We keep hearing from small packing rooms that close cartons with a hand dispenser all day and get crooked tape and sore wrists. I want a manual carton taping machine for them: a bench where one person pushes a filled carton through and it comes out with tape up the front, along the top seam and down the back, already cut. It has to work without mains or compressed air, in a dry indoor room. We'd build about ten a year. Buyers compare it with doing the job by hand, so cost matters a lot; think lower-middle of the market, not premium.

Cartons are 170 to 450 mm high, 250 to 400 mm wide and 200 to 350 mm long, up to 20 kg, in mixed order. Changing height should take seconds and no tools, and long cartons must still go through square. It takes ordinary 48 mm packing tape on a 3 inch (76.2 mm) core. Keep the surface the carton stands on below 700 mm, so that nobody lifts high.

Everything should fit in a bay 1.5 m wide and 0.9 m deep, under a shelf at 1.7 m. One person rolls it between stations; two carry it up a step, so 35 kg at most. People will lean on it: allow 200 N downward on one side of whatever they hold, and it mustn't creep down. Anything worked by foot has to take 400 N. And nobody should be able to brush a finger against a bare blade when there's no carton under it.

The designer's answer:

**What the cartons and the people ask**

The height range is 280 mm, in mixed order, so the height setting is used all day. The machine has no power, so the carton's own motion must lay, cut and wipe the tape. The hardest load is 200 N on one handle, far out in front of whatever guides the height. The 35 kg limit rules out heavy ways of stiffening or balancing.

**Move the head, not the carton**

Either the table rises or the taping head comes down. A lifting table carries 200 N of carton plus itself; the head with its carriage weighs about 80 N. So the table stays fixed, 595 mm above the floor, and the head travels.

The travel is 78 rack teeth of 4.71 mm, or 368 mm. The flap bar, the lowest fixed piece over the carton, then stands between 148 and 516 mm above the table.

A counterweight would add about 8 kg and bring the machine to between 36 and 40 kg. Two gas springs do the job instead. Each pushes 55 N extended and about 72 N compressed. At the top 2 × 55 − 80 = 30 N is left to raise the head; at the bottom a hand overcomes 2 × 72 − 80 = 64 N, plus friction.

**A carriage that does not jam**

The handles stand 468 mm in front of the guide rods, and the guide bushes are only 70 mm apart in height. With plain bushes at a friction of 0.15, the drag is 2 × 0.15 × 468 / 70 = 2.0 times the hand's force, so the carriage would lock. Plain bushes would need over 140 mm between centres just to move. Housed ball bushes run freely at 70 mm.

With 200 N on one handle, each block takes 200 × 468 / 70 / 2 = 669 N from the forward lever. The sideways lever and the head's weight bring it to an estimated 0.8 kN, against a rating of 882 N. That leaves under a tenth, on an estimate. 882 N is the running rating; the full load must be worked out and set against the static one.

The rods are hardened shafting, 20 mm with a 14 mm bore. The bore halves their mass, saving about 2.5 kg on the pair, and costs a quarter of the stiffness. A solid 16 mm rod would have little more than half the stiffness of this tube. Two clamped supports hold each rod on a 12 mm foot plate, bolted to three rear posts, and a bar joins their tops.

**Locking the height**

A friction clamp with two faces needs 200 / (2 × 0.15) = 667 N of squeeze. A toothed pawl needs only a light spring. Rack and pawl are C45 steel, module 1.5, with five pawl teeth in mesh. If all flanks stood at 14.5°, with friction of 0.15 a 200 N load would push the pawl out with 200 × tan(14.5° − 8.5°) = 21 N. The spring gives 10 N and friction at the slide about 30 N, which holds while the teeth are dry but leaves almost nothing in hand if they are greased. So the flanks that carry the load are square to the rack, and a downward load doesn't push the pawl out. The others stand at 14.5° and lead the teeth in. There the gas springs' 64 N upward pushes with 64 × tan(14.5° − 8.5°) = 7 N, less than the spring gives.

The teeth overlap by 3 mm. The pedal draws the pawl 6.8 mm through a Bowden cable, and a red grip on the head draws it 7 mm through a second one. Each wire's nipple lies in a long bore of the slide, so either works alone.

**Laying, cutting and wiping**

The tape passes two idlers and a knurled one-way roller, then reaches the entry arm over a roller beside its pivot. It waits on the rubber entry roller, sticky side out. The carton folds the entry arm back, and a link folds the exit arm toward it. Folded, the rollers are 105 mm apart, so a 200 mm carton reaches both.

One extension spring loads both arms. Its anchor has four notches 16 mm apart; at 0.48 N/mm each step changes the pull by about 8 N.

The knife rides on the carton on two skids, whose undersides are 2 mm below the blade's lowest tips. Behind the carton it drops and cuts. A sprung guard lies under the teeth until the carton pushes it aside.

The 3 mm aluminium side plates stand 94 mm apart. Clear polycarbonate plates outside them carry the flap bar and leave the tape in view.

**Pushing square**

A bare hand lets a carton yaw against the rollers. Two posts on a cross rail push it instead, guided by two carriages 70 mm apart on a miniature rail behind the bench. A 50 N push at the front end gives 50 × 562 / 70 = 401 N per carriage, against 4.61 kN.

The posts straddle the head. A 250 mm carton centred under the head overlaps the rear post by 14 mm. At the left stop there is 409 mm between posts and entry roller, enough for a 350 mm carton. At the right stop the posts are 43 mm past the exit roller.

**Ten a year: almost no tooling**

- Bench and carriage frames are 30 and 20 mm slotted aluminium profile, sawn square apart from the braces and joined mostly with bought brackets. The slots accept a nut anywhere, so few holes are drilled.
- Most plates, cheeks and gussets are laser cut; only a few are folded. The roller arms, knife and guard are small steel weldments, zinc plated afterwards.
- Pins, hubs and rollers are turned.
- The teeth of rack and pawl need a cutter ground to their form.
- The pawl housing, pedal and thumb release are printed in PETG. Steel sleeves carry the screw load through the housing and the thumb release.
- The top is 5 mm white acrylic in two panels. Two screws in the carton's path sit flush in metal cups.
- Ball bushes, supports, gas springs, castors, handles, bearings and cables are bought.

**Cables, assembly and service**

There is no wiring. The pedal cable hangs in a loop that takes up the lift, then follows the left gas spring. The other crosses the left arm and follows its brace. Barrel adjusters at the pawl take up slack.

The bench is built first, with its outriggers, then the top, pusher, foot plate, rack and rods. The carriage is assembled aside and slid down the rods before the top bar closes them. The pawl goes in with its square flanks down; turned over, it doesn't seat in the rack. Gas springs follow, then the head, built on its rear plate and closed with the front one. The blade comes off with two M3 screws, and the pedal's hinge pin with an E-clip.

**Check against the brief**

- Carton height 170 to 450 mm: met, 150 to 515 mm.
- Width 250 to 400 mm: met only if centred; a 400 mm carton under the head then clears the screw washers along the front edge by 6 mm. Further forward it rides onto them, so those screws must be sunk as well. Length 200 to 350 mm: met.
- Through square: to be tested. The posts keep the carton from yawing, but nothing guides it sideways. A 250 mm carton set more than 14 mm too far forward misses the rear post. The pusher's rail, flush with the posts, still squares it: from the bench's middle the rail reaches 274 mm forward and the centred carton 175 mm, which leaves 99 mm. Whether a packer sets the seam under the tape closely enough by eye must be tried too.
- Height change in seconds, without tools: no tools needed; time to be tested.
- Tape 48 mm on a 76.2 mm core: met, with a sprung 75.5 mm hub and rollers at least 58 mm wide. How well the tails are wiped down is to be tested.
- Surface below 700 mm: met, 595 mm.
- Bay 1.5 × 0.9 m: met, about 1.30 × 0.87 m with castors swung out and the pedal behind the bench. Height under 1.7 m: met, 1,466 mm over the roll.
- No mains or compressed air: met. Dry indoor room: met, with aluminium, plastics and mostly plated or blackened steel.
- 35 kg: estimated at 29 to 33 kg; to be weighed.
- Rolled by one person: to be tested, and only by pushing at the bench.
- 20 kg carton: a 250 mm strip of top over a 305 mm span sees 15 MPa. Acrylic breaks at about 70 MPa but is usually kept to 5 to 10 MPa under lasting load. Alone it would sag 15 mm; the real panel, held on four sides, sags less. How much less must be worked out, and a bearer added if the stress stays above that. To be tested.
- 200 N on one handle: the teeth hold by calculation, dry or greased, but the printed housing round the pawl is still to be worked out. The handle sinks an estimated 12 mm as the rods bend. To be tested. On the pusher's front end the load puts 200 × 562 / 488 = 230 N through the glide pad onto the acrylic, which needs its own sum.
- 400 N on the pedal: the treadle lands on a step of its base; to be tested. The castors' brake levers are trodden too; their supplier must confirm 400 N.
- Covered blade: not yet met. The guard lies 3 mm under the teeth and reaches 4 mm past the blade in front and behind. That keeps off a finger from below; one that comes level from where the carton enters or leaves slides over the plate into the teeth. The guard must screen them there too; how it then swings clear has to be worked out, and tried with a test finger. The guard has no latch; an estimated 7 N lifts the whole knife away and 11.5 N bares the teeth, so a deliberate push still reaches them.
- Cost: not costed; parts and hours for ten machines must be priced first.

The main weakness is tipping. With the rear castors under the legs and turned inward, the centre of mass would have only 131 mm left to the wheels, and a level push of about 30 N at the handles would tip the machine backward. So the rear castors stand on outriggers, 200 mm further back. The centre of mass then lies an estimated 121 mm behind the bench's middle, which leaves 465 − 22 − 121 = 322 mm. The push becomes 30 × 322 / 131 = 74 N, about a quarter of the weight. A hard push still tips it: it should stand against a wall and be rolled by its bench, never by the handles. The brief promises no wall, so this stays open: the buyer must be asked for one at each station, or the weight brought lower or further forward.

Each outrigger is a 170 mm length of the bench's profile with a short foot for the castor, held by four corner brackets. With a carton on the bench and 200 N on a rear corner, the lower bracket at the leg is pulled with an estimated 0.6 kN; to be tested.

The pedal lies out of the right-hand castor's swing. Its cable is laid to the rear right; whether it reaches a foot at the front must be tried. The grip on the head works without it.

Open points, not yet in the model that follows:

- A blade guard that also screens the teeth in front and behind: it holds up the release.
- Sunk screws along the front edge of the top.
- Weight brought lower or further forward, if a station has no wall.

design.py (build123d, millimetres) builds the pieces and their assembly, and ends with product, the parts list, where each made piece names the folder of its shop programs. Its other words: bodies: what moves as one, the first standing still; joins: how the copies of a body hold; joints: a tree, each at 0 in the pose drawn; stops: copies that meet at the end of a range; loops: pins that close a linkage; couples: gears, screws, belts and cables; springs: their two ends; cables: drawn only; order: each copy with the way it comes from, and how far; show: about six seconds of the product at work; carries: the load of its use; yearly: how many are made in a year; spec: the ratings, loads, sizes and flows of such a product. Part 1 of 4:

FILE: design.py
"""Manual carton taping machine: a profile bench, a pusher, and a taping head that is lowered on two rods."""
import math
from collections import defaultdict
from contextlib import contextmanager

from build123d import *


# ---------------------------------------------------------------- slotted profiles and their brackets
BIG, SMALL = 30, 20  # the two profile series
# opening, lip, width under the lips, depth of the chamber's upright wall, slot depth, core hole, corner radius
SLOT = {BIG: (8.2, 2, 16.5, 5.6, 9.3, 6.8, 2), SMALL: (6.2, 1.6, 11, 3.4, 6.1, 4.2, 1.5)}
CORNER_HOLE, CORNER_HOLE_AT = 4.4, 11.6  # the four small voids of the 30 series
# leg, width, wall, rib, screw from the corner, screw slot's width
BRACKET = {BIG: (35, 28, 4, 3, 20, 6.6), SMALL: (28, 20, 3, 2, 15, 5.5)}
CLEAR = {3: 3.4, 4: 4.5, 5: 5.5, 6: 6.6, 8: 9}  # clearance holes
PITCH = {3: 0.5, 4: 0.7, 5: 0.8, 6: 1, 8: 1.25}
SINK = {8: 18}  # countersink for ISO 10642

# ---------------------------------------------------------------- bench
BENCH_L, BENCH_D = 1200, 560
CASTOR_H, CASTOR_D, CASTOR_W, CASTOR_TRAIL = 75, 50, 20, 22
CASTOR_TURNS = (225, 90, 75, 90)  # the way each wheel trails
CASTOR_TAP = 20  # M8 in the leg's core
OUTRIGGER, OUTRIGGER_FOOT_L = 200, 104  # the rear castors stand this far behind the legs, against tipping
OUTRIGGER_L, OUTRIGGER_Z = OUTRIGGER - BIG, CASTOR_H + OUTRIGGER_FOOT_L / 2
LEG_L, POST_L = 515, 250
LONG_L, SIDE_L = BENCH_L - 2 * BIG, BENCH_D - 2 * BIG
FRAME_Z = CASTOR_H + LEG_L
UPPER_Z = FRAME_Z - BIG / 2
LOWER_Z = UPPER_Z - BIG - POST_L
LEG_X, LEG_Y = (BENCH_L - BIG) / 2, (BENCH_D - BIG) / 2
POST_PITCH = 206
POST_XS = [(k - 1.5) * POST_PITCH for k in range(4)]
TOP_T, SEAM_X = 5, -410
TOP_Z = FRAME_Z + TOP_T
BEARER_XS = (SEAM_X, -75, 255)  # three rails under the top
TOP_HOLE = 8  # under the washers: room for the acrylic to grow
END_SCREW_Y = 100
TOP_SCREWS = ([(x, -LEG_Y) for x in (-497, -442, -400, -260, -119, 306, 447)] + [(x, LEG_Y) for x in (-507, -430, -380, -102, 327, 428, 560)]
              + [(-LEG_X, sy * END_SCREW_Y) for sy in (-1, 1)])
LANE_SCREWS = [(LEG_X, sy * END_SCREW_Y) for sy in (-1, 1)]  # the carton slides over these two: screw and washer are sunk flush
LANE_SINK, CUP_D, CUP_FOOT, CUP_RIM, CUP_PLAY = 11.6, 18, 12, 0.5, 0.5  # their washers are cups that stand on the rail, so that no cone wedges the acrylic
CUP_SINK = CUP_D + 2 * CUP_RIM + CUP_PLAY

# ---------------------------------------------------------------- pusher
PUSHER_X, PUSHER_L, PUSHER_POST_L = -205, 570, 105  # the posts are kept short enough to pass 7 under the flap bar at its lowest
PUSHER_POST_YS = (-124, 76)  # the rollers and the knife pass between the posts at every height
PUSHER_TAP = 22  # M8 in the rear end
PAD_T, PAD_L, PAD_W, PAD_Y, PAD_SINK = 6, 40, 24, -200, 14.5  # the pad lifts the pusher over the screw heads
PUSHER_Z = TOP_Z + PAD_T + BIG / 2
FEED_L, FEED_X, FEED_PITCH, FEED_HOLES = 900, -60, 40, 23  # miniature profile rail 15 behind the bench
FEED_H, FEED_SEAT, FEED_BLOCK_L, FEED_BLOCK_BODY, FEED_BLOCK_HOLES = 16, 5.5, 42.1, 26.7, (20, 25)
FEED_BLOCK_PITCH = 70  # two blocks take the moment of a push at the front end
FEED_STOP_L, FEED_STOP_W, FEED_STOP_T = 24, 24, 12
PUSHER_PLATE_W, PUSHER_PLATE_H, PUSHER_PLATE_T = 102, 36, 8

# ---------------------------------------------------------------- column
COLUMN_X, COLUMN_W = 56, 270
ROD_D, ROD_L, ROD_X, ROD_TOP, ROD_LEAD = 20, 1025, 104, 1398, 0.5
ROD_BORE, PLUG_HEAD, PLUG_L = 14, 2, 10  # hollow shafting, with a plug in its lower end
FOOT_POSTS, FOOT_T = POST_XS[1:], 12  # the foot plate is bolted straight onto three posts, below the pusher's way
FOOT_BARS, FOOT_KNEE, FOOT_TIP, FOOT_WEB = ((391, 38), (540, 30)), 140, 22, 24  # its two bars as (height, width), and their taper and web
FOOT_Y = BENCH_D / 2 + FOOT_T  # its rear face
SUPPORT_H, SUPPORT_HOLES, SUPPORT_ZS = 31, 42, (383, 544)  # shaft supports SK20
FLANGE_H, FLANGE_HOLES = 20, 48  # flanged shaft supports SHF20
ROD_Y = FOOT_Y + SUPPORT_H
CAP_TOP, CAP_H, CAP_EDGE, CAP_WINDOW_X, CAP_WINDOW = 607, 50, 6, 62, (64, 28)  # the cap stands between the pusher and the rods
CAP_T, CAP_SPACER_L, CAP_TAB_W = 2, 16, 20
MODULE, RACK_W, RACK_T, RACK_L = 1.5, 16, 8, 900
FLANK = 14.5  # of the idle flanks; those that carry the load are square to the rack
TOOTH = math.pi * MODULE
RACK_X, RACK_Z = 65, ROD_TOP - RACK_L  # its middle and its lower end; it lies in the plane of the rods, and the teeth point to -x
RACK_HOLE_X, RACK_SCREW_ZS, RACK_TAP = 2, (510, 540), 12
RACK_TEETH = (21, 188)  # first and last gap, counted from the lower end
STANDOFF_H, STANDOFF_L = 50, SUPPORT_H - RACK_T / 2  # between the foot plate and the rack
BUFFER_D, BUFFER_BORE = 36, 19.6  # rubber top stops

# gas springs 10/22 with screwed eyes
STRUT_ROD, STRUT_TUBE, STRUT_BODY, STRUT_END, STRUT_EYE, STRUT_EYE_T = 10, 22, 453, 24, 16, 10
STRUT_LOW, STRUT_HIGH_Z = (129, 402), 1300  # from the column's middle, and height
STRUT_Y = ROD_Y + 5  # they stand behind the rods' plane, so that tube and ties pass the cap while a hand bends the column forward
STRUT_PIN_D, STRUT_PIN_JOURNAL, STRUT_PIN_PLAY = 14, 7.9, 0.4
STRUT_THREAD_L, STRUT_NECK, BUMP_D, BUMP_BORE = 9, 13, 20, 9.8  # a rubber sleeve on each piston rod ends the way down
LIFT = 78 * TOOTH  # for cartons 150 to 515 high

# ---------------------------------------------------------------- carriage
HEAD_Y, HEAD_Z = -50, 1115  # the head's middle plane and its underside
ARM_X, ARM_L, ARM_UP, ARM_TAP = (COLUMN_W + SMALL) / 2, 438, 107, 22
ARM_Z = HEAD_Z + ARM_UP
BLOCK_W, BLOCK_L, BLOCK_H, BLOCK_HOLES, BLOCK_ZS = 54, 50, 21, 40, (1258, 1328)  # housed ball bushes SC20
PLATE_T = 6  # the carriage plate
PLATE_Y = ROD_Y - BLOCK_H  # its rear face
BACK_Y = PLATE_Y - PLATE_T  # rear face of the carriage frame
FRONT_Y = BACK_Y - SMALL  # and its front face
CARRIAGE_TOP, CARRIAGE_H = 1373, 168
CROSSBAR_Z = CARRIAGE_TOP - SMALL / 2
CARRIAGE_WINDOW, CARRIAGE_SCREW_X = (140, 72), 60
BLOCK_SINK = 13.8
BUFFER_L = ROD_TOP - FLANGE_H - BLOCK_ZS[1] - BLOCK_L / 2
BRACE_ANGLE, BRACE_TOE = 25, 18
BRACE_SIN, BRACE_COS = math.sin(math.radians(BRACE_ANGLE)), math.cos(math.radians(BRACE_ANGLE))
BRACE_L = (CARRIAGE_TOP - SMALL / 2 / BRACE_COS - ARM_Z - SMALL / 2) / BRACE_SIN  # along its middle
GUSSET_T, GUSSET_EDGE, GUSSET_SCREWS, GUSSET_DROP = 3, 9, (30, 55, 80), 34  # a gusset ties each end of a brace, which is in tension
HANDLE_Y = -145
HANDLE_NUT_AT = 1.9  # each handle's stud passes through its arm and draws a nut onto the floor of the lower slot
LIMITER = {4: (6, 4.3), 5: (8, 5.3)}  # outside and bore of the metal sleeves that take a screw's preload through plastic

# pawl and its housing, whose nose stands in a window of the carriage plate and bears on its edges
PAWL_Z = RACK_Z + 176.5 * TOOTH
PAWL_L, PAWL_H, PAWL_TEETH, PAWL_PULL, PAWL_BACKLASH = 20, 24, 5, 7, 0.1
PAWL_X = RACK_X - RACK_W / 2 + 2 * MODULE - PAWL_L  # its back
SLIDE_X, SLIDE_L, SLIDE_NECK, SLIDE_SCREW_Z = -20, 49, 14, 6  # the slide that carries it: its back from the column's middle
PAWL_WIRE_Z, PAWL_WIRE_L, PAWL_POCKET_D, PAWL_POCKET_L = 8, 12, 7.6, 15
LOCK_W, LOCK_H, LOCK_TOP, LOCK_COVER_T = 78, 46, 1371, 5
LOCK_NOSE, LOCK_NOSE_H, LOCK_FLOOR, LOCK_PLAY = (-28, 24), 37, 4, 0.3
LOCK_BOLTS = [(sx * 31, CROSSBAR_Z - PAWL_Z) for sx in (-1, 1)]
LOCK_SCREWS = [(sx * 34, sz * 17) for sx in (-1, 1) for sz in (-1, 1)]
SHEATH, SHEATH_HOLE, SOCKET_L, WIRE, WIRE_HOLE, PILOT = 5, 5.3, 8, 1.2, 2.2, 2.3  # the wire is stainless rope 7 x 19
ADJUSTER_D, ADJUSTER_HEAD, ADJUSTER_L, ADJUSTER_OUT = 8, 11, 15, 6  # a barrel adjuster M5 takes up each cable's slack
INSERT_L = {4: 5, 5: 8}  # heat-set inserts, in holes 1 over their thread
NIPPLE, BARREL_D, BARREL_L = 3, 4, 6  # each wire has a crimped nipple at the pawl and a swivelling barrel at its lever

# ---------------------------------------------------------------- taping head: x as the bench's, y up from the underside, z to the front
INSIDE, SIDE_T, CLEAR_T = 47, 3, 5  # half the width between the side plates; their thickness; the clear plates'
OUTSIDE, SHEET = INSIDE + SIDE_T, 2  # the arms are of steel sheet
SIDE_TOP, SIDE_STEP = 158, ARM_UP - SMALL / 2
SIDE_OUTLINE = [(-70, 1, 4), (-25, 1, 3), (-20, 10, 2), (62, 10, 2), (68, 31, 2), (187, 31, 3), (208, 5, 2), (315, 5, 3), (315, 56, 3), (295, 56, 6), (295, SIDE_STEP, 2),
                (142, SIDE_STEP, 2), (106, SIDE_TOP, 2), (-70, SIDE_TOP, 6), (-70, 52, 2), (-86, 52, 2), (-86, 28, 4), (-70, 19, 8)]
ENTRY, EXIT, KNIFE, REEL_PIVOT = (-52, 63), (302, 41), (-19, 22), (76, 142)
UPPER_IDLER, TENSION, LOWER_IDLER = (-57, 136), (-63, 87), (-78, 34)
SPACERS, BRUSH_BAR, CLEAR_SCREW = [(6, 138), (-42, 147)], (282, 15), (155, 41)
SPARE_HOLES = [(-57, 147), (-57, 125), (-57, 116), (-59, 19), (299, 24)]
SPARE_D = 4
HANG_Y = SIDE_STEP - BRACKET[SMALL][4]  # the screws of the brackets under the arms
REEL_SLOT_R, REEL_SLOTS, SLOT_W = 18, (212, 286), 6
COMB_Y, NOTCH_Y, NOTCH_XS, NOTCH_LEAN = 113, 105, (52, 68, 84, 100), 4
ANCHOR = (NOTCH_XS[1], NOTCH_Y)  # it carries the arm spring alone, and sets how hard the rollers press
KNIFE_ANCHOR, KNIFE_ANCHOR_H, KNIFE_ANCHOR_SHANK = (72, 86), 12, 12  # the knife spring has a fixed stud in the rear plate
KNIFE_ANCHOR_NECK = 3  # half the bore of that spring's hook
KNIFE_STOP_R, KNIFE_STOP_ANGLE, KNIFE_SWING = 48, 55, 17.5
STOP_D, STOP_L, STOP_SPIGOT, STOP_HEAD = 12, 7, 7.9, 15  # a pin let into the rear plate; its head keeps the buffer on
KNIFE_BUFFER_D, KNIFE_BUFFER_BORE, KNIFE_BUFFER_L = 20, 11.8, 6  # the knife lands on a soft ring round that pin
FLAP_BAR, FLAP_BAR_L = (-167, 6), 400
FLAP_TOP = FLAP_BAR[1] + SMALL / 2
CLEAR_OUTLINE = [(-70, 7, 8), (292, 7, 2), (292, 21, 3), (155, 50, 20), (-22, 31, 6), (-40, 72, 8), (-74, 72, 4), (-74, 96, 2), (-102, 96, 2), (-102, 64, 8),
                 (-156, 46, 10), (-180, 46, 2), (-180, FLAP_TOP, 2), (-148, FLAP_TOP, 10), (-94, 36, 10)]

# shafts, spacers and tape rollers between the plates
SHAFT_D, SPACER_D, END_TAP, EDGE = 7.96, 10, 12, 0.3
RUN_BORE, IDLER_D, IDLER_L, TENSION_D, SLEEVE_D = 8.2, 14, 58, 20, 12
SLEEVE_L = INSIDE - IDLER_L / 2 - 0.2
BUSH_D, BUSH_SEAT, BUSH_FLANGE, CLUTCH_L = 12, 11.98, 2, 12
CLUTCH_SHAFT_D = 8  # h6, for the rollers of the clutch
ANCHOR_D, ANCHOR_NECK, ANCHOR_END, GROOVE_W = 10, 6, 5.6, 2
BRUSH_BAR_W, STOP_PAD_T, STOP_PAD_L, BRUSH_L, BRUSH_T, BRUSH_SCREW = 12, 4, 72, 60, 8, 18

# roller arms: outlines run round circles (x, y, radius) about the pivot
ARM_IN, ROLLER_D, ROLLER_L = 31, 38, 60
ENTRY_ROLLER, ENTRY_PIN, EXIT_ROLLER, EXIT_PIN, EXIT_ROD = (41, -136), (-7, -44), (-15, -114), (-20, 28), (-11, 19)
WRAP = (-12, -16)  # the tape comes onto the entry arm over a roller beside its pivot, so that its way is as long with the arm down as up
ENTRY_OUTLINE = [(*ENTRY_ROLLER, 15), (55, -99, 25), (60, -63, 20), (23, 13, 5), (0, 0, 14), (*WRAP, 7), (*ENTRY_PIN, 8), (27, -72, -20), (27, -90, -20)]
EXIT_OUTLINE = [(*EXIT_ROLLER, 15), (-24, -69, -6), (-24, -19, -6), (0, 0, 13), (*EXIT_PIN, 9), (-30, -19, 30), (-56, -78, 10)]
ENTRY_WINDOWS, EXIT_WINDOWS, WINDOW_D = [(58, -111)], [(-34, -92), (-47, -47)], 19
ENTRY_SWING, EXIT_SWING = 55.8, 74
SHIM_T, THIN_SHIM_T, END_PLAY = 1, 0.5, 0.5  # the play lies on each side of the welded knife arm and guard
HUB_D, HUB_END, HUB_HALF, HUB_BORE, HUB_SEAT = 18, 16, INSIDE - BUSH_FLANGE - 0.2, 10, 7
CORE_D, CORE_BORE, BEARING_D, BEARING_W, AXLE_D, AXLE_WAIST, AXLE_TAP = 29.9, 18, 22, 7, 8, 12, 8  # bearings 608
BEARING_SEAT, AXLE_JOURNAL = BEARING_D - 0.008, AXLE_D + 0.005  # K7 and k5
GUIDE, GUIDE_PIN_D, GUIDE_PIN_L, GUIDE_BORE, GUIDE_SEAT = (56, -91), 6, 65, 6.2, 6.3  # the sticky side turns on two knurled rollers in the entry arm
CLIP_D, CLIP_GROOVE, CLIP_T = 11, 5, 0.7  # E-clips DIN 6799 5 keep their pins
CLIP_Z = ARM_IN - 0.2 - CLIP_T
WEB_AT, WEB_ANGLE, WEB_W, WEB_T, TAB_W, TAB_PLAY, WEB_SCREW = (72, -92), 38, 14, 3, 8, 0.2, 15
FINGER_T, FINGER_W, FINGER_L = 1, 58, 44  # it keeps the cut tape on that roller and leads it onto the rubber one
LINK_T, LINK_W, LINK_EYE = 2.5, 10, 16
LINK_ENDS = [(ENTRY[0] + ENTRY_PIN[0], ENTRY[1] + ENTRY_PIN[1]), (EXIT[0] + EXIT_PIN[0], EXIT[1] + EXIT_PIN[1])]
LINK_L = math.dist(*LINK_ENDS)
PIVOT_D, STUD_D, STUD_L, STUD_HEAD, STUD_H = 8, 7.94, 3.4, 12, 5.2
ROD_PIN_D, ROD_PIN_END, ROD_PIN_NECK = 8, 5, 5.5  # the exit arm's spring rod
POST_D, POST_END, POST_NECK, POST_H, POST_GROOVES, POST_GROOVE_W = 5, 3, 3, 11, (5.2, 9.2), 1.5  # spring posts
KNIFE_POST_H = 7  # the knife spring's post is short, and passes behind the link

# knife arm: about its pivot, x along the skids
KNIFE_DROP, SKID_Y, SKID_FROM, SKID_TO, SKID_W, BEND_R = 19, -18, 5, 180, 10, 1.5
KNIFE_IN = INSIDE - THIN_SHIM_T - END_PLAY - SHEET
SKID_TOP = SKID_Y + SHEET + BEND_R
KNIFE_OUTLINE = [(SKID_FROM, SKID_TOP, 0), (SKID_TO, SKID_TOP, 0), (176, -3, 2), (152, 0, 3), (146, 13, 5), (121, 39, 4), (109, 35, 5), (99, 19, 6), (79, 13, 10),
                 (38, 60, 10), (0, 64, 8), (-15, -11, 8), (SKID_FROM, -11, 1)]
KNIFE_WINDOWS = [(104, 1, 24), (52, -1, 20)]
KNIFE_POST, GUARD_ANCHOR, GUARD = (7, 53), (119, 33), (132, -7)
HOLDER_X, HOLDER_Y, HOLDER_H, HOLDER_T = 133, 10, 16, 3
BLADE_T, BLADE_W, BLADE_H, BLADE_TEETH, BLADE_TOOTH, BLADE_SCREW = 1, 56, 34, 14, 3, 20
BLADE_TIP, BLADE_BEVEL, BLADE_RAKE = -16, 25, 5  # the teeth stand in a shallow V, so that the cut runs outward from the middle
GUARD_IN, GUARD_SWING = KNIFE_IN - THIN_SHIM_T - END_PLAY - SHEET, 100
# The plate is narrow and lies close under the teeth, so that a push on it has little lever. Swung open, it stands 11 above their tips
GUARD_PLATE_W, GUARD_PLATE_Y = 9, -14
GUARD_FOOT_L, GUARD_FOOT = 20, (-17, -13)
GUARD_OUTLINE = [(-18, -47, 2), (-13, -48, 2), (1, GUARD_FOOT[0], 2), (GUARD_FOOT_L, GUARD_FOOT[0], 1), (GUARD_FOOT_L, GUARD_FOOT[1], 1), (7, GUARD_FOOT[1], 3), (7, 7, 5),
                 (HOLDER_X - GUARD[0], 7, 0.5), (HOLDER_X - GUARD[0], 12, 0.5), (-9, 12, 1), (-13, 1, 6), (-11, -7, 6), (-13, -14, 10)]
# The spring pulls square to its post while the guard is shut, so that a finger lifts the knife away before it bares the teeth.
# Open, it pulls close by the pivot, so that the knife cuts before the guard falls back.
GUARD_POST, GUARD_STOP_X = (-9, 1), 15

# reel
REEL_ANGLE, REEL_ARM_L, REEL_ARM_W, REEL_ARM_H, REEL_ARM_ENDS = 72, 172, 50, 14, (16, 20)
REEL_LUG_D = 13  # round the arm's lower bolt; the spring anchor passes under it from notch to notch
CORE_ID, ROLL_D, TAPE_W = 76.2, 92, 48  # 48 mm packing tape on a 3 inch core
REEL_SEAT_D, REEL_SEAT_L, REEL_JOURNAL, REEL_JOURNAL_L, REEL_STUD_L, REEL_THREAD = 25, 13, 11.9, 38, 84, 18
REEL_HUB_L, REEL_BORE, REEL_POCKET_D, REEL_POCKET_L, FELT_T, REEL_TAP = 56, 12, 20, 18, 2, 12

THUMB_W, THUMB_H, THUMB_T, THUMB_NOTCH = 24, 27, 25, (8, 4)
THUMB_BASE, THUMB_FLOOR, THUMB_WALL = 12, 2, 1.6  # the housing lies behind the grip, and holds the sheath clear of its swing
THUMB_SPOUT, THUMB_SCREW, THUMB_BOSS, THUMB_PILOT_L = 4, (8, 9.5), 3, 8
THUMB_HUB, THUMB_R, THUMB_LEAD, THUMB_EYE, THUMB_WIRE_Z = 12, 8.2, 20, 6.6, 7  # the crank that draws the wire
THUMB_SWING = THUMB_LEAD + math.degrees(math.asin(PAWL_PULL / THUMB_R - math.sin(math.radians(THUMB_LEAD))))
CLAMP_W, CLAMP_H, CLAMP_T, CLAMP_DROP, CLAMP_Y = 14, 42, 16, 16, -45

# pedal: x from its toe
PEDAL_AT, PEDAL_HINGE, PEDAL_W, PEDAL_WALL, PEDAL_FLOOR = (370, 412), (12, 14), 60, 3, 4
PEDAL_SWING, PEDAL_NIPPLE, PEDAL_SPRING_X, PEDAL_SEAT_Z = 11, (90, 24), 46, 29
PEDAL_PIN_L, PEDAL_CLIP_Y = 66, PEDAL_W / 2 + LOCK_PLAY  # the hinge pin is kept by two E-clips, so that the treadle comes off
PEDAL_STOP_X, PEDAL_STOP_H, PEDAL_LIP_W = 92, 24, 30  # a step under the treadle's rear wall takes the foot's weight
TOWER_X, TOWER_L, TOWER_W = 109, 24, 38  # the cable head stands on it with its whole width
HEEL_X, HEEL_L, HEEL_W, HEEL_H, HEEL_SCREWS = 112, 26, 64, 48, [(-10, 20), (10, 20)]
YOKE_X, YOKE_L, YOKE_Z, YOKE_H, YOKE_NUB, YOKE_SLOPE = 98, 40, 62, 15, (108, 8, 6), 25
YOKE_SCREWS = [(x, sy * 13) for x in (114, 125) for sy in (-1, 1)]
SHEAVE, SHEAVE_D, SHEAVE_RIM, SHEAVE_W, SHEAVE_GROOVE, SHEAVE_MOUTH = (114, 47), 25 * WIRE, 32, 6, 1.6, 22  # the wire turns back to the treadle on a sheave in the tower
SHEAVE_PIN_D, SHEAVE_PIN_L, SHEAVE_BORE, SHEAVE_PLAY = 4, 32, 4.1, 0.5  # the heel keeps its pin in; the play round it is too little for the wire to leave the groove
FERRULE_D, FERRULE_L = 5.8, 14
TREADLE_OUTLINE = [(0, 6, 3), (96, 20, 2), (96, 56, 2), (18, 30, 10), (0, 20, 8)]

# springs: wire, outside diameter, active coils, free length of the coil without its hooks
ARM_SPRING, KNIFE_SPRING, GUARD_SPRING = (1.5, 12, 90, 156), (1, 8, 36, 46), (0.8, 6, 24, 28)
PAWL_SPRING, REEL_SPRING, PEDAL_SPRING = (0.7, 7, 13, 36), (1.5, 15, 5, 25), (1.5, 16, 7, 40)
REEL_SPRING_L = 17.4  # as the lock nut sets it

UP, DOWN = (Align.CENTER, Align.CENTER, Align.MIN), (Align.CENTER, Align.CENTER, Align.MAX)
X, Y, Z = Vector(1, 0, 0), Vector(0, 1, 0), Vector(0, 0, 1)
SIDES = (-1, 1)


# ================================================================ sketches and features that several pieces share
def polar(centre, radius, angle):
    return centre[0] + radius * math.cos(math.radians(angle)), centre[1] + radius * math.sin(math.radians(angle))


def on_knife(point):
    """A point of the knife arm, in the head's coordinates."""
    return polar(polar(KNIFE, point[0], -KNIFE_DROP), point[1], 90 - KNIFE_DROP)


def rounded(corners):
    """A polygon from (x, y, corner radius)."""
    with BuildSketch(mode=Mode.PRIVATE) as shape:
        Polygon(*[corner[:2] for corner in corners], align=None)
        for x, y, radius in corners:
            if radius:
                fillet(shape.vertices().sort_by_distance((x, y, 0))[0], radius)
    return shape.sketch


def belted(circles):
    """The outline that runs anticlockwise round (x, y, radius)."""
    runs = []
    for (x0, y0, r0), (x1, y1, r1) in zip(circles, circles[1:] + circles[:1]):
        out = math.degrees(math.atan2(y1 - y0, x1 - x0) - math.acos((r0 - r1) / math.hypot(x1 - x0, y1 - y0)))
        runs.append((Vector(polar((x0, y0), r0, out)), Vector(polar((x1, y1), r1, out))))
    with BuildSketch(mode=Mode.PRIVATE) as shape:
        with BuildLine():
            for (start, end), (onward, _) in zip(runs, runs[1:] + runs[:1]):
                Line(start, end)
                TangentArc(end, onward, tangent=end - start)
        make_face()
    return shape.sketch


def holes(points, diameter):
    """Round holes, as a sketch to take away."""
    with BuildSketch(mode=Mode.PRIVATE) as shape:
        with Locations(*points):
            Circle(diameter / 2)
    return shape.sketch


def drilled(diameter, depth):
    """A blind hole down from z = 0, with the drill's point under it."""
    return turned([(0, 0), (0, -depth - 0.3 * diameter), (diameter, -depth), (diameter, 0)])


def tapped(thread, depth):
    """A blind tapped hole down from z = 0, drilled three pitches deeper."""
    with BuildPart(mode=Mode.PRIVATE) as hole:
        Cylinder(thread / 2, depth, align=DOWN)
        add(drilled(thread - PITCH[thread], depth + 3 * PITCH[thread]))
    return hole.part


def bored(diameter, depth):
    """A bored seat down from z = 0, with a lead-in."""
    return turned([(0, 0), (0, -depth), (diameter, -depth), (diameter, -EDGE), (diameter + 2 * EDGE, 0)])


def turned(outline):
    """A body of revolution about z from (diameter, z)."""
    with BuildPart(mode=Mode.PRIVATE) as body:
        with BuildSketch(Plane.XZ):
            Polygon(*[(d / 2, z) for d, z in outline], align=None)
        revolve(axis=Axis.Z)
    return body.part


def ring(outside, bore, length):
    with BuildPart() as part:
        with BuildSketch():
            Circle(outside / 2)
            Circle(bore / 2, mode=Mode.SUBTRACT)
        extrude(amount=length)
    return part.part


def profile_corners(size):
    """The section of a slotted profile as (x, y, corner radius)."""
    opening, lip, under, wall, depth, _, radius = SLOT[size]
    half = size / 2
    flank = [(opening / 2, half), (opening / 2, half - lip), (under / 2, half - lip), (under / 2, half - wall), (under / 2 - depth + wall, half - depth)]
    side = [(half, half, radius), *[(x, y, 0) for x, y in flank], *[(-x, y, 0) for x, y in flank[::-1]]]
    return [(x * c - y * s, x * s + y * c, r) for c, s in ((1, 0), (0, 1), (-1, 0), (0, -1)) for x, y, r in side]


def profile_voids(size):
    """Its round voids as (x, y, diameter)."""
    corners = [(sx * CORNER_HOLE_AT, sy * CORNER_HOLE_AT, CORNER_HOLE) for sx in SIDES for sy in SIDES]
    return [(0, 0, SLOT[size][5])] + (corners if size == BIG else [])


def profile(size, length, cross_holes=(), end_tap=None):
    """A length of profile along z from 0. cross_holes: (z, diameter) along y. end_tap: (thread, depth) at z = 0."""
    with BuildPart() as bar:
        with BuildSketch():
            add(rounded(profile_corners(size)))
            for x, y, diameter in profile_voids(size):
                add(holes([(x, y)], diameter), mode=Mode.SUBTRACT)
        extrude(amount=length)
        for z, diameter in cross_holes:
            with Locations(Location((0, 0, z), (90, 0, 0))):
                Cylinder(diameter / 2, size, mode=Mode.SUBTRACT)
        if end_tap:
            Cylinder(end_tap[0] / 2, end_tap[1], align=UP, mode=Mode.SUBTRACT)
    return bar.part


def tie_bar(diameter):
    """A round bar between the side plates, tapped M5 in both ends."""
    with BuildPart() as bar:
        Cylinder(diameter / 2, 2 * INSIDE, align=UP)
        chamfer(bar.edges().filter_by(GeomType.CIRCLE), EDGE)
        with Locations(Location((0, 0, 2 * INSIDE)), Location((0, 0, 0), (180, 0, 0))):
            add(tapped(5, END_TAP), mode=Mode.SUBTRACT)
    return bar.part


def coil(spring, length):
    return ring(spring[1], spring[1] - 2 * spring[0], length)


def tooth_gaps(pitch_x, zs, way, backlash=0):
    """What the cutter takes from a rack: gaps at the heights zs, in the x-z plane; the teeth point along way.
    The rack's gaps (way -1) are square below and the pawl's (way 1) above, where they carry the load."""
    depth, square = 1.25 * MODULE, TOOTH / 4 + backlash / 2
    sloped = [square + s * depth * math.tan(math.radians(FLANK)) for s in (1, -1)]
    below, above = [sloped, [square, square]][::way]  # each at the mouth and at the root
    comb = [(pitch_x + way * out, z + along) for z in zs for out, along in ((depth, -below[0]), (-depth, -below[1]), (-depth, above[1]), (depth, above[0]))]
    with BuildSketch(mode=Mode.PRIVATE) as gaps:
        Polygon(*(comb + [(pitch_x + 2 * way * depth, z) for z in (zs[-1], zs[0])])[::-way], align=None)
    return gaps.sketch


# ================================================================ bench and pusher
def make_leg():
    return profile(BIG, LEG_L, end_tap=(8, CASTOR_TAP))


def make_outrigger():
    return profile(BIG, OUTRIGGER_L)


def make_outrigger_foot():
    return profile(BIG, OUTRIGGER_FOOT_L, end_tap=(8, CASTOR_TAP))


def make_long_rail():
    return profile(BIG, LONG_L)


def make_side_rail():
    return profile(BIG, SIDE_L)


def make_rear_post():
    return profile(BIG, POST_L)


def top_panel(left, right):
    with BuildPart() as panel:
        with BuildSketch():
            with Locations(((left + right) / 2, 0)):
                RectangleRounded(right - left, BENCH_D, 2)
            add(holes([p for p in TOP_SCREWS if left < p[0] < right], TOP_HOLE), mode=Mode.SUBTRACT)
        extrude(amount=TOP_T)
    return panel.part


def make_main_panel():
    with BuildPart() as panel:
        add(top_panel(SEAM_X, BENCH_L / 2))
        with Locations(*[(x, y, TOP_T) for x, y in LANE_SCREWS]):
            CounterSinkHole((CUP_FOOT + CUP_PLAY) / 2, CUP_SINK / 2, counter_sink_angle=90)
    return panel.part


LANE_CUP = [(CUP_D, 0), (CUP_D, CUP_RIM), (CUP_FOOT, CUP_RIM + (CUP_D - CUP_FOOT) / 2), (CUP_FOOT, TOP_T)]


def make_lane_cup():
    """Its face lies on z = 0."""
    with BuildPart() as cup:
        add(turned([(0, 0), *LANE_CUP, (0, TOP_T)]))
        with Locations(Location((0, 0, 0), (180, 0, 0))):
            CounterSinkHole(CLEAR[5] / 2, LANE_SINK / 2, counter_sink_angle=90)
    return cup.part


def make_end_panel():
    return top_panel(-BENCH_L / 2, SEAM_X - 0.5)


def make_pusher_rail():
    return profile(BIG, PUSHER_L, end_tap=(8, PUSHER_TAP))


def make_pusher_post():
    return profile(BIG, PUSHER_POST_L)


FEED_BLOCK_TAPS = [(i * FEED_BLOCK_HOLES[0] / 2, k * FEED_BLOCK_HOLES[1] / 2) for i in SIDES for k in SIDES]
PUSHER_SCREWS = [(sx * FEED_BLOCK_PITCH / 2 + x, z) for sx in SIDES for x, z in FEED_BLOCK_TAPS]
PUSHER_RISE = PUSHER_Z - UPPER_Z
PUSHER_BRACKET_TAP = (BIG / 2 + BRACKET[BIG][4], PUSHER_RISE)  # a corner bracket keeps the rail square and its posts upright


def make_pusher_plate():
    half, low, top = PUSHER_PLATE_W / 2, PUSHER_PLATE_H / 2, PUSHER_RISE + BIG / 2
    with BuildPart() as plate:
        with BuildSketch():
            add(rounded([(-half, -low, 3), (half, -low, 3), (half, top, 3), (-BIG / 2, top, 3), (-BIG / 2, low, 4), (-half, low, 3)]))
            add(holes(PUSHER_SCREWS, CLEAR[3]), mode=Mode.SUBTRACT)
            add(holes([PUSHER_BRACKET_TAP], 6), mode=Mode.SUBTRACT)
        extrude(amount=PUSHER_PLATE_T)
        with Locations((0, PUSHER_RISE, PUSHER_PLATE_T)):
            CounterSinkHole(CLEAR[8] / 2, SINK[8] / 2, counter_sink_angle=90)
    return plate.part


def make_glide_pad():
    with BuildPart() as pad:
        with BuildSketch():
            RectangleRounded(PAD_L, PAD_W, 5)
        extrude(amount=PAD_T)
        with Locations((0, 0, PAD_T)):
            CounterSinkHole(CLEAR[6] / 2, PAD_SINK / 2, counter_sink_angle=90)
    return pad.part


def make_feed_stop():
    with BuildPart() as stop:
        with BuildSketch():
            RectangleRounded(FEED_STOP_L, FEED_STOP_W, 2)
            Circle(CLEAR[6] / 2, mode=Mode.SUBTRACT)
        extrude(amount=FEED_STOP_T)
    return stop.part


# ================================================================ column
RACK_BOLT_X, CAP_SCREW_Z = RACK_X + RACK_HOLE_X, FOOT_BARS[1][0]
FOOT_BOLTS = [(x - COLUMN_X, z) for x in FOOT_POSTS for z, _ in FOOT_BARS]
CAP_SCREWS = [(sx * CAP_WINDOW_X, CAP_SCREW_Z) for sx in SIDES]
FOOT_TAPS = {6: [(sx * ROD_X + k * SUPPORT_HOLES / 2, z) for sx in SIDES for k in SIDES for z in SUPPORT_ZS],
             5: [(sx * STRUT_LOW[0], STRUT_LOW[1]) for sx in SIDES] + [(RACK_BOLT_X - COLUMN_X, z) for z in RACK_SCREW_ZS] + CAP_SCREWS}


def make_foot_plate():
    """Two bars and a web: x from the column's middle, y from the floor."""
    left, right, web = FOOT_POSTS[0] - BIG / 2 - COLUMN_X, FOOT_POSTS[-1] + BIG / 2 - COLUMN_X, RACK_BOLT_X - COLUMN_X
    outline = []
    for (z, width), s in zip(FOOT_BARS, SIDES):
        outer, inner = z + s * width / 2, z - s * width / 2
        bar = [(web - FOOT_WEB / 2, inner, 8), (left, inner, 3), (left, outer, 3), (FOOT_KNEE, outer, 0), (right, z + s * FOOT_TIP / 2, 3), (right, z - s * FOOT_TIP / 2, 3),
               (FOOT_KNEE, inner, 0), (web + FOOT_WEB / 2, inner, 8)]
        outline += bar[::-s]
    with BuildPart() as plate:
        with BuildSketch():
            add(rounded(outline))
            add(holes(FOOT_BOLTS, CLEAR[6]), mode=Mode.SUBTRACT)
            for thread, points in FOOT_TAPS.items():
                add(holes(points, thread), mode=Mode.SUBTRACT)
        extrude(amount=FOOT_T)
    return plate.part


STANDOFF_Z = sum(RACK_SCREW_ZS) / 2
STANDOFF_HOLES = [(0, z - STANDOFF_Z) for z in RACK_SCREW_ZS]


def make_middle_standoff():
    with BuildPart() as block:
        with BuildSketch():
            Rectangle(RACK_W, STANDOFF_H)
            add(holes(STANDOFF_HOLES, CLEAR[5]), mode=Mode.SUBTRACT)
        extrude(amount=STANDOFF_L)
    return block.part


def make_foot_cap():
    """x from the column's middle, y from the floor."""
    with BuildPart() as cap:
        with BuildSketch():
            with Locations((0, CAP_TOP - CAP_H / 2)):
                RectangleRounded(COLUMN_W, CAP_H, 1)
            for x, z in CAP_SCREWS:
                SlotCenterPoint((x, (z + CAP_TOP - CAP_H) / 2), (x, z), CAP_TAB_W)
                with Locations((x, CAP_TOP - CAP_EDGE - CAP_WINDOW[1] / 2)):
                    RectangleRounded(*CAP_WINDOW, 1, mode=Mode.SUBTRACT)
            add(holes(CAP_SCREWS, CLEAR[5]), mode=Mode.SUBTRACT)
        extrude(amount=CAP_T)
    return cap.part


def make_guide_rod():
    with BuildPart() as rod:
        Cylinder(ROD_D / 2, ROD_L, align=UP)
        chamfer(rod.edges().filter_by(GeomType.CIRCLE), ROD_LEAD)
        Hole(ROD_BORE / 2)
    return rod.part


def make_rack():
    with BuildPart() as rack:
        Box(RACK_W, RACK_T, RACK_L, align=UP)
        with BuildSketch(Plane.XZ):
            add(tooth_gaps(MODULE - RACK_W / 2, [(k + 0.5) * TOOTH for k in range(RACK_TEETH[0], RACK_TEETH[1] + 1)], -1))
        extrude(amount=RACK_T, both=True, mode=Mode.SUBTRACT)
        with Locations(*[Location((RACK_HOLE_X, 0, z - RACK_Z), (90, 0, 0)) for z in RACK_SCREW_ZS]):
            Cylinder(CLEAR[5] / 2, RACK_T, mode=Mode.SUBTRACT)
        with Locations((RACK_HOLE_X, 0, RACK_L)):
            add(tapped(4, RACK_TAP), mode=Mode.SUBTRACT)
    return rack.part


TOP_BAR_HOLES = [(RACK_BOLT_X - COLUMN_X + COLUMN_W / 2, CLEAR[4])]  # the rack hangs on a screw through the bar


def make_top_bar():
    return profile(SMALL, COLUMN_W, TOP_BAR_HOLES)


def make_top_buffer():
    return ring(BUFFER_D, BUFFER_BORE, BUFFER_L)


STRUT_L = math.hypot(ARM_X - STRUT_LOW[0], STRUT_HIGH_Z - STRUT_LOW[1])
STRUT_SHUT = math.hypot(ARM_X - STRUT_LOW[0], STRUT_HIGH_Z - LIFT - STRUT_LOW[1])
BUMP_L = STRUT_SHUT - STRUT_BODY - 2 * STRUT_END


def make_bump_stop():
    return ring(BUMP_D, BUMP_BORE, BUMP_L)


STRUT_PIN_BORE, STRUT_PIN_END = 5.3, STRUT_Y + STRUT_EYE_T / 2 + STRUT_PIN_PLAY


def strut_pin_outline(face):
    """For a pin that stands on the plate's face at this y."""
    length = STRUT_PIN_END - face
    seat = length - STRUT_EYE_T - 2 * STRUT_PIN_PLAY
    return [(STRUT_PIN_D, 0), (STRUT_PIN_D, seat), (STRUT_PIN_JOURNAL, seat), (STRUT_PIN_JOURNAL, length - EDGE), (STRUT_PIN_JOURNAL - 2 * EDGE, length)]


def strut_pin(face):
    with BuildPart() as pin:
        add(turned([(0, 0), *strut_pin_outline(face), (0, STRUT_PIN_END - face)]))
        Hole(STRUT_PIN_BORE / 2)
    return pin.part


def make_strut_pin():
    return strut_pin(PLATE_Y)


def make_foot_pin():
    return strut_pin(FOOT_Y)


# ================================================================ carriage
CARRIAGE_Z = CARRIAGE_TOP - CARRIAGE_H
UPRIGHT_HOLES = [(ARM_Z - CARRIAGE_Z, CLEAR[5])]
# One countersunk screw under each corner bracket locates the upper block. The others have clearance, and are tightened with the blocks on their rods.
BLOCK_DATUMS = [(sx * (ROD_X + BLOCK_HOLES / 2), BLOCK_ZS[1] + BLOCK_HOLES / 2) for sx in SIDES]
BLOCK_SCREWS = [point for sx in SIDES for z in BLOCK_ZS for i in SIDES for k in SIDES
                if (point := (sx * ROD_X + i * BLOCK_HOLES / 2, z + k * BLOCK_HOLES / 2)) not in BLOCK_DATUMS]
FRAME_SCREWS = [(sx * x, CROSSBAR_Z) for x in (CARRIAGE_SCREW_X, ARM_X) for sx in SIDES]
CARRIAGE_BOLTS = FRAME_SCREWS + [(sx * ARM_X, z) for z in (ARM_Z, STRUT_HIGH_Z) for sx in SIDES]
CARRIAGE_TAPS = [(x, PAWL_Z + z) for x, z in LOCK_SCREWS]


def make_cross_bar():
    return profile(SMALL, COLUMN_W)


def make_upright():
    return profile(SMALL, CARRIAGE_H, UPRIGHT_HOLES)


ARM_HOLES = [(FRONT_Y - HANDLE_Y, CLEAR[6])]


def make_arm():
    return profile(SMALL, ARM_L, ARM_HOLES, (5, ARM_TAP))


def make_brace():
    """Along z from where its middle meets the arm; x is its upper side."""
    with BuildPart() as brace:
        with Locations((0, 0, -BRACE_TOE)):
            add(profile(SMALL, BRACE_TOE + BRACE_L + SMALL))
        split(bisect_by=Plane((0, 0, 0), z_dir=(BRACE_COS, 0, BRACE_SIN)), keep=Keep.TOP)
        split(bisect_by=Plane((0, 0, BRACE_L), z_dir=(-BRACE_SIN, 0, BRACE_COS)), keep=Keep.BOTTOM)
    return brace.part


# the screws of the gussets, from the end of the brace's middle line: first those in the brace, then those in the arm or the upright
LOWER_GUSSET = [polar((0, 0), along, BRACE_ANGLE) for along in GUSSET_SCREWS], [(along * BRACE_COS, -SMALL / 2) for along in GUSSET_SCREWS]
UPPER_GUSSET = [polar((0, 0), SMALL / 2 - along, BRACE_ANGLE) for along in GUSSET_SCREWS], [(SMALL / 2, 0), (SMALL / 2, -GUSSET_DROP)]


def gusset(in_brace, in_frame):
    with BuildPart() as plate:
        with BuildSketch():
            add(belted([(*point, GUSSET_EDGE) for point in (in_frame[-1], in_brace[-1], in_brace[0], in_frame[0])][::1 if in_brace[0][0] > 0 else -1]))
            add(holes(in_brace + in_frame, CLEAR[5]), mode=Mode.SUBTRACT)
        extrude(amount=GUSSET_T)
    return plate.part


def make_lower_gusset():
    return gusset(*LOWER_GUSSET)


def make_upper_gusset():
    return gusset(*UPPER_GUSSET)


def lock_nose(play):
    """The section of the housing's nose, about the pawl's level."""
    with BuildSketch(mode=Mode.PRIVATE) as nose:
        with Locations((sum(LOCK_NOSE) / 2, 0)):
            RectangleRounded(LOCK_NOSE[1] - LOCK_NOSE[0] + 2 * play, LOCK_NOSE_H + 2 * play, 3 + play)
    return nose.sketch


def make_carriage_plate():
    """x from the column's middle, y from the floor."""
    with BuildPart() as plate:
        with BuildSketch():
            with Locations((0, CARRIAGE_Z + CARRIAGE_H / 2)):
                RectangleRounded(COLUMN_W + 2 * SMALL, CARRIAGE_H, 3)
            with Locations((0, ARM_Z + CARRIAGE_WINDOW[1] / 2)):
                RectangleRounded(*CARRIAGE_WINDOW, 10, mode=Mode.SUBTRACT)
            with Locations((0, PAWL_Z)):
                add(lock_nose(LOCK_PLAY / 2), mode=Mode.SUBTRACT)
            for points, diameter in ((CARRIAGE_BOLTS, CLEAR[5]), (BLOCK_SCREWS, CLEAR[6]), (CARRIAGE_TAPS, 4)):
                add(holes(points, diameter), mode=Mode.SUBTRACT)
        extrude(amount=PLATE_T)
        with Locations(*[(x, z, PLATE_T) for x, z in BLOCK_DATUMS]):
            CounterSinkHole(CLEAR[6] / 2, BLOCK_SINK / 2, counter_sink_angle=90)
    return plate.part


def make_pawl():
    """x from its back to the tips of its teeth; z along the rack."""
    with BuildPart() as pawl:
        Box(PAWL_L, RACK_T, PAWL_H, align=(Align.MIN, Align.CENTER, Align.CENTER))
        with BuildSketch(Plane.XZ):
            add(tooth_gaps(PAWL_L - MODULE, [(k - PAWL_TEETH / 2) * TOOTH for k in range(PAWL_TEETH + 1)], 1, PAWL_BACKLASH))
        extrude(amount=RACK_T, both=True, mode=Mode.SUBTRACT)
        with Locations(*[Location((SLIDE_NECK / 2, 0, s * SLIDE_SCREW_Z), (90, 0, 0)) for s in SIDES]):
            Cylinder(CLEAR[3] / 2, RACK_T, mode=Mode.SUBTRACT)
    return pawl.part


# Slide and housing share one origin: on the carriage plate's front face, at the pawl's level; z is to the front, and the rack runs along y. The cover's lies on the housing's front.
PAWL_BACK, RACK_FACE, LOCK_WIRE_Z = PAWL_X - COLUMN_X, BACK_Y - ROD_Y + RACK_T / 2, (LOCK_FLOOR + SMALL) / 2
LIMITER_HOLE = {thread: outside + 0.2 for thread, (outside, _) in LIMITER.items()}


def make_pawl_slide():
    """Each wire's nipple lies in a long bore, so that the idle one stays where it is while the other draws."""
    low, high = LOCK_FLOOR + LOCK_PLAY, SMALL - LOCK_PLAY
    with BuildPart() as slide:
        with BuildSketch(Plane.XZ):
            add(rounded([(SLIDE_X, high, 1), (SLIDE_X, low, 1), (PAWL_BACK, low, 0), (PAWL_BACK, RACK_FACE, 0), (PAWL_BACK + SLIDE_NECK, RACK_FACE, 0),
                         (PAWL_BACK + SLIDE_NECK, low, 3), (SLIDE_X + SLIDE_L, low, 1), (SLIDE_X + SLIDE_L, high, 1)]))
        extrude(amount=PAWL_H / 2, both=True)
        with Locations(Location((SLIDE_X, 0, LOCK_WIRE_Z), (0, -90, 0))):
            Cylinder(PAWL_POCKET_D / 2, PAWL_POCKET_L, align=DOWN, mode=Mode.SUBTRACT)
        with Locations(*[Location((SLIDE_X + SLIDE_L, s * PAWL_WIRE_Z, LOCK_WIRE_Z), (0, 90, 0)) for s in SIDES]):
            CounterBoreHole(WIRE_HOLE / 2, (NIPPLE + 1) / 2, SLIDE_L - PAWL_WIRE_L)
        with Locations(*[(PAWL_BACK + SLIDE_NECK / 2, s * SLIDE_SCREW_Z, RACK_FACE) for s in SIDES]):
            Cylinder(PILOT / 2, 12, align=UP, mode=Mode.SUBTRACT)
    return slide.part


def make_pawl_housing():
    way, rear = PAWL_H + 2 * LOCK_PLAY, RACK_FACE - RACK_T - 1
    with BuildPart() as housing:
        with BuildSketch():
            RectangleRounded(LOCK_W, LOCK_H, 2)
            add(holes(LOCK_SCREWS, LIMITER_HOLE[4]), mode=Mode.SUBTRACT)
        extrude(amount=SMALL)
        extrude(lock_nose(0), amount=-rear, dir=-Z)
        with BuildSketch(Plane.XY.offset(rear)):  # the pawl's way
            with Locations((PAWL_BACK - PAWL_PULL - LOCK_PLAY, 0)):
                Rectangle(PAWL_PULL + PAWL_L + 2 * LOCK_PLAY, way, align=(Align.MIN, Align.CENTER))
        extrude(amount=SMALL - rear, mode=Mode.SUBTRACT)
        with BuildSketch(Plane.XY.offset(LOCK_FLOOR)):  # the slide's
            with Locations((SLIDE_X - PAWL_PULL, 0)):
                Rectangle(PAWL_PULL + SLIDE_L + 2 * LOCK_PLAY, way, align=(Align.MIN, Align.CENTER))
        extrude(amount=SMALL, mode=Mode.SUBTRACT)
        with Locations((RACK_X - COLUMN_X, 0, RACK_FACE + 1)):  # the rack's; the wall beside it backs the rack
            Box(RACK_W + 2 * LOCK_PLAY, LOCK_H, 2 * RACK_T, align=DOWN, mode=Mode.SUBTRACT)
        with Locations(*[Location((-LOCK_W / 2, s * PAWL_WIRE_Z, LOCK_WIRE_Z), (0, 90, 0)) for s in SIDES]):
            Cylinder(6 / 2, INSERT_L[5] + 2, align=UP, mode=Mode.SUBTRACT)
            Cylinder(WIRE_HOLE / 2, LOCK_W / 2, align=UP, mode=Mode.SUBTRACT)
    return housing.part


def make_pawl_cover():
    top = LOCK_TOP - PAWL_Z
    with BuildPart() as cover:
        with BuildSketch():
            with Locations((0, (top - LOCK_H / 2) / 2)):
                RectangleRounded(LOCK_W, top + LOCK_H / 2, 2)
            add(holes(LOCK_BOLTS, LIMITER_HOLE[5]), mode=Mode.SUBTRACT)
            add(holes(LOCK_SCREWS, LIMITER_HOLE[4]), mode=Mode.SUBTRACT)
        extrude(amount=LOCK_COVER_T)
    return cover.part


def make_pawl_spring():
    return coil(PAWL_SPRING, PAWL_PULL + PAWL_POCKET_L)


def make_cable_clamp():
    """It lies with z = 0 on the arm's side; the cable runs along x."""
    with BuildPart() as clamp:
        with BuildSketch():
            with Locations((0, -6)):
                RectangleRounded(CLAMP_W, CLAMP_H, 4)
        extrude(amount=CLAMP_T)
        with Locations((0, 0, CLAMP_T)):
            Hole(CLEAR[5] / 2)
        with Locations(Location((0, -CLAMP_DROP, CLAMP_T / 2), (0, 90, 0))):
            Cylinder(SHEATH_HOLE / 2, CLAMP_W, mode=Mode.SUBTRACT)
        with Locations((0, -CLAMP_DROP, CLAMP_T)):
            Hole(5 / 2, CLAMP_T / 2)
    return clamp.part


# ================================================================ taping head
KNIFE_STOP = on_knife(polar((0, 0), KNIFE_STOP_R, KNIFE_STOP_ANGLE))
SHAFTS = [ENTRY, EXIT, UPPER_IDLER, LOWER_IDLER]
RIGHT_HANG, LEFT_HANG = (COLUMN_X + ARM_X, HANG_Y), (COLUMN_X - ARM_X, HANG_Y)
FLAP_SCREW = (FLAP_BAR[0], FLAP_TOP + BRACKET[SMALL][4])
CLEAR_HOLES = [ENTRY, LOWER_IDLER, BRUSH_BAR, CLEAR_SCREW, LEFT_HANG, FLAP_SCREW]

def side_plate(*own_holes):
    """own_holes: (point, diameter) of those that the other plate lacks."""
    with BuildPart() as plate:
        with BuildSketch():
            add(rounded(SIDE_OUTLINE))
            add(holes([*SHAFTS, TENSION, *SPACERS, BRUSH_BAR, REEL_PIVOT, RIGHT_HANG, CLEAR_SCREW], CLEAR[5]), mode=Mode.SUBTRACT)
            add(holes([KNIFE], CLEAR[4]), mode=Mode.SUBTRACT)
            for point, diameter in own_holes:
                add(holes([point], diameter), mode=Mode.SUBTRACT)
            add(holes(SPARE_HOLES, SPARE_D), mode=Mode.SUBTRACT)
            for start in REEL_SLOTS:  # the reel arm is set along these
                SlotArc(Edge.make_circle(REEL_SLOT_R, Plane((*REEL_PIVOT, 0)), start, start + 42), SLOT_W, mode=Mode.SUBTRACT)
            for x in NOTCH_XS:  # four settings of the spring anchor
                SlotCenterPoint((x - NOTCH_LEAN / 2, (COMB_Y + NOTCH_Y) / 2), (x, NOTCH_Y), SLOT_W, mode=Mode.SUBTRACT)
            with Locations(((NOTCH_XS[0] + NOTCH_XS[-1]) / 2 - NOTCH_LEAN, COMB_Y)):
                SlotCenterToCenter(NOTCH_XS[-1] - NOTCH_XS[0], SLOT_W + 1, mode=Mode.SUBTRACT)
        extrude(amount=SIDE_T)
    return plate.part


def make_front_plate():
    return side_plate((Vector(REEL_PIVOT) + Vector(THUMB_SCREW), CLEAR[3]))


def make_rear_plate():
    return side_plate((KNIFE_STOP, STOP_SPIGOT + TAB_PLAY), (KNIFE_ANCHOR, CLEAR[5]))


def make_clear_plate():
    with BuildPart() as plate:
        with BuildSketch():
            add(rounded(CLEAR_OUTLINE))
            add(holes(CLEAR_HOLES, LIMITER_HOLE[5]), mode=Mode.SUBTRACT)
            add(holes([KNIFE], 9), mode=Mode.SUBTRACT)
        extrude(amount=CLEAR_T)
    return plate.part


def make_flap_bar():
    return profile(SMALL, FLAP_BAR_L)


def make_head_shaft():
    return tie_bar(SHAFT_D)


def make_clutch_shaft():
    return tie_bar(CLUTCH_SHAFT_D)


def make_head_spacer():
    return tie_bar(SPACER_D)


def make_shaft_sleeve():
    return ring(SLEEVE_D, RUN_BORE, SLEEVE_L)


def make_tape_idler():
    return ring(IDLER_D, RUN_BORE, IDLER_L)


def make_tension_roller():
    """Knurled, so that the sticky side leaves it easily."""
    with BuildPart() as roller:
        add(ring(TENSION_D, HUB_BORE, IDLER_L))
        with Locations(Location((0, 0, IDLER_L)), Location((0, 0, 0), (180, 0, 0))):
            add(bored(BUSH_SEAT, CLUTCH_L), mode=Mode.SUBTRACT)
    return roller.part


KNIFE_SPRING_Z, GUARD_SPRING_Z = POST_GROOVES[0] - KNIFE_IN, KNIFE_IN - POST_GROOVES[1]
GUARD_POST_H, GUARD_POST_GROOVE = POST_H - (KNIFE_IN - GUARD_IN), GUARD_IN - GUARD_SPRING_Z  # the ear's post is shorter than the cheek's, so that their grooves are in line
ANCHOR_TIP = SIDE_T - 0.2


def make_spring_anchor():
    with BuildPart() as pin:
        Cylinder(ANCHOR_D / 2, 2 * INSIDE, align=UP)
        Cylinder(ANCHOR_END / 2, 2 * INSIDE + ANCHOR_TIP, align=UP)
        with Locations((0, 0, INSIDE - GROOVE_W / 2)):  # a groove for the hook
            add(ring(ANCHOR_D, ANCHOR_NECK, GROOVE_W), mode=Mode.SUBTRACT)
        with Locations(Location((0, 0, 0), (180, 0, 0))):
            add(tapped(5, END_TAP), mode=Mode.SUBTRACT)
    return pin.part


def make_knife_anchor():
    """Its shoulder lies on z = 0, and its M5 shank points to -z."""
    with BuildPart() as pin:
        Cylinder(ANCHOR_D / 2, KNIFE_ANCHOR_H, align=UP)
        Cylinder(5 / 2, KNIFE_ANCHOR_SHANK, align=DOWN)
        chamfer(pin.edges().sort_by(Axis.Z)[0], 2 * EDGE)
        with Locations((0, 0, INSIDE + KNIFE_SPRING_Z - GROOVE_W / 2)):
            add(ring(ANCHOR_D, KNIFE_ANCHOR_NECK, GROOVE_W), mode=Mode.SUBTRACT)
    return pin.part


def make_brush_bar():
    with BuildPart() as bar:
        Box(BRUSH_BAR_W, BRUSH_BAR_W, 2 * INSIDE, align=UP)
        with Locations(Location((0, 0, 2 * INSIDE)), Location((0, 0, 0), (180, 0, 0))):
            add(tapped(5, END_TAP), mode=Mode.SUBTRACT)
        with Locations(*[Location((0, 0, INSIDE + s * BRUSH_SCREW), (0, 90, 0)) for s in SIDES]):
            Cylinder(4 / 2, BRUSH_BAR_W, mode=Mode.SUBTRACT)
    return bar.part


def make_stop_pad():
    with BuildPart() as pad:
        with BuildSketch():
            RectangleRounded(STOP_PAD_L, BRUSH_BAR_W, 1)
        extrude(amount=STOP_PAD_T)
    return pad.part


def make_entry_cheek():
    with BuildPart() as cheek:
        with BuildSketch():
            add(belted(ENTRY_OUTLINE))
            Circle((HUB_END + TAB_PLAY) / 2, mode=Mode.SUBTRACT)
            add(holes(ENTRY_WINDOWS, WINDOW_D), mode=Mode.SUBTRACT)
            add(holes([ENTRY_ROLLER, ENTRY_PIN], CLEAR[4]), mode=Mode.SUBTRACT)
            add(holes([GUIDE, WRAP], GUIDE_SEAT), mode=Mode.SUBTRACT)
            with Locations(WEB_AT):
                Rectangle(TAB_W + TAB_PLAY, WEB_T + TAB_PLAY, rotation=WEB_ANGLE, mode=Mode.SUBTRACT)
        extrude(amount=SHEET)
    return cheek.part


def make_exit_cheek():
    with BuildPart() as cheek:
        with BuildSketch():
            add(belted(EXIT_OUTLINE))
            Circle((HUB_END + TAB_PLAY) / 2, mode=Mode.SUBTRACT)
            add(holes(EXIT_WINDOWS, WINDOW_D), mode=Mode.SUBTRACT)
            add(holes([EXIT_ROLLER, EXIT_PIN], CLEAR[4]), mode=Mode.SUBTRACT)
            add(holes([EXIT_ROD], ROD_PIN_END + TAB_PLAY), mode=Mode.SUBTRACT)
        extrude(amount=SHEET)
    return cheek.part


def make_arm_hub():
    with BuildPart() as hub:
        Cylinder(HUB_END / 2, 2 * HUB_HALF)
        chamfer(hub.edges().filter_by(GeomType.CIRCLE), EDGE)
        Cylinder(HUB_D / 2, 2 * ARM_IN)
        Hole(HUB_BORE / 2)
        with Locations(Location((0, 0, HUB_HALF)), Location((0, 0, -HUB_HALF), (180, 0, 0))):
            add(bored(BUSH_SEAT, HUB_SEAT), mode=Mode.SUBTRACT)
    return hub.part


def cross_plate(half, width, thickness, screw):
    """A plate along y between two cheeks, with a tab at each end and two M3 holes."""
    with BuildPart() as plate:
        with BuildSketch():
            Rectangle(width, 2 * half)
            Rectangle(TAB_W, 2 * (half + SHEET))
            add(holes([(0, -screw), (0, screw)], 3), mode=Mode.SUBTRACT)
        extrude(amount=thickness)
    return plate.part


def make_entry_web():
    return cross_plate(ARM_IN, WEB_W, WEB_T, WEB_SCREW)


def make_guide_roller():
    """Knurled, like the tension roller."""
    return ring(IDLER_D, GUIDE_BORE, IDLER_L)


CLIP_SLOT = CLIP_T + 0.05


def clipped_pin(length, clip_z):
    """A pin with a groove for an E-clip at each end; clip_z is half the room between the clips."""
    with BuildPart() as pin:
        Cylinder(GUIDE_PIN_D / 2, length)
        chamfer(pin.edges().filter_by(GeomType.CIRCLE), EDGE)
        with Locations(*[(0, 0, s * (clip_z + CLIP_T / 2) - CLIP_SLOT / 2) for s in SIDES]):
            add(ring(GUIDE_PIN_D, CLIP_GROOVE, CLIP_SLOT), mode=Mode.SUBTRACT)
    return pin.part


def make_guide_pin():
    return clipped_pin(GUIDE_PIN_L, CLIP_Z)


def make_tape_finger():
    with BuildPart() as finger:
        with BuildSketch():
            with Locations(((WEB_W - FINGER_L) / 2, 0)):
                RectangleRounded(FINGER_L, FINGER_W, 2)
            add(holes([(0, -WEB_SCREW), (0, WEB_SCREW)], CLEAR[3]), mode=Mode.SUBTRACT)
        extrude(amount=FINGER_T)
    return finger.part
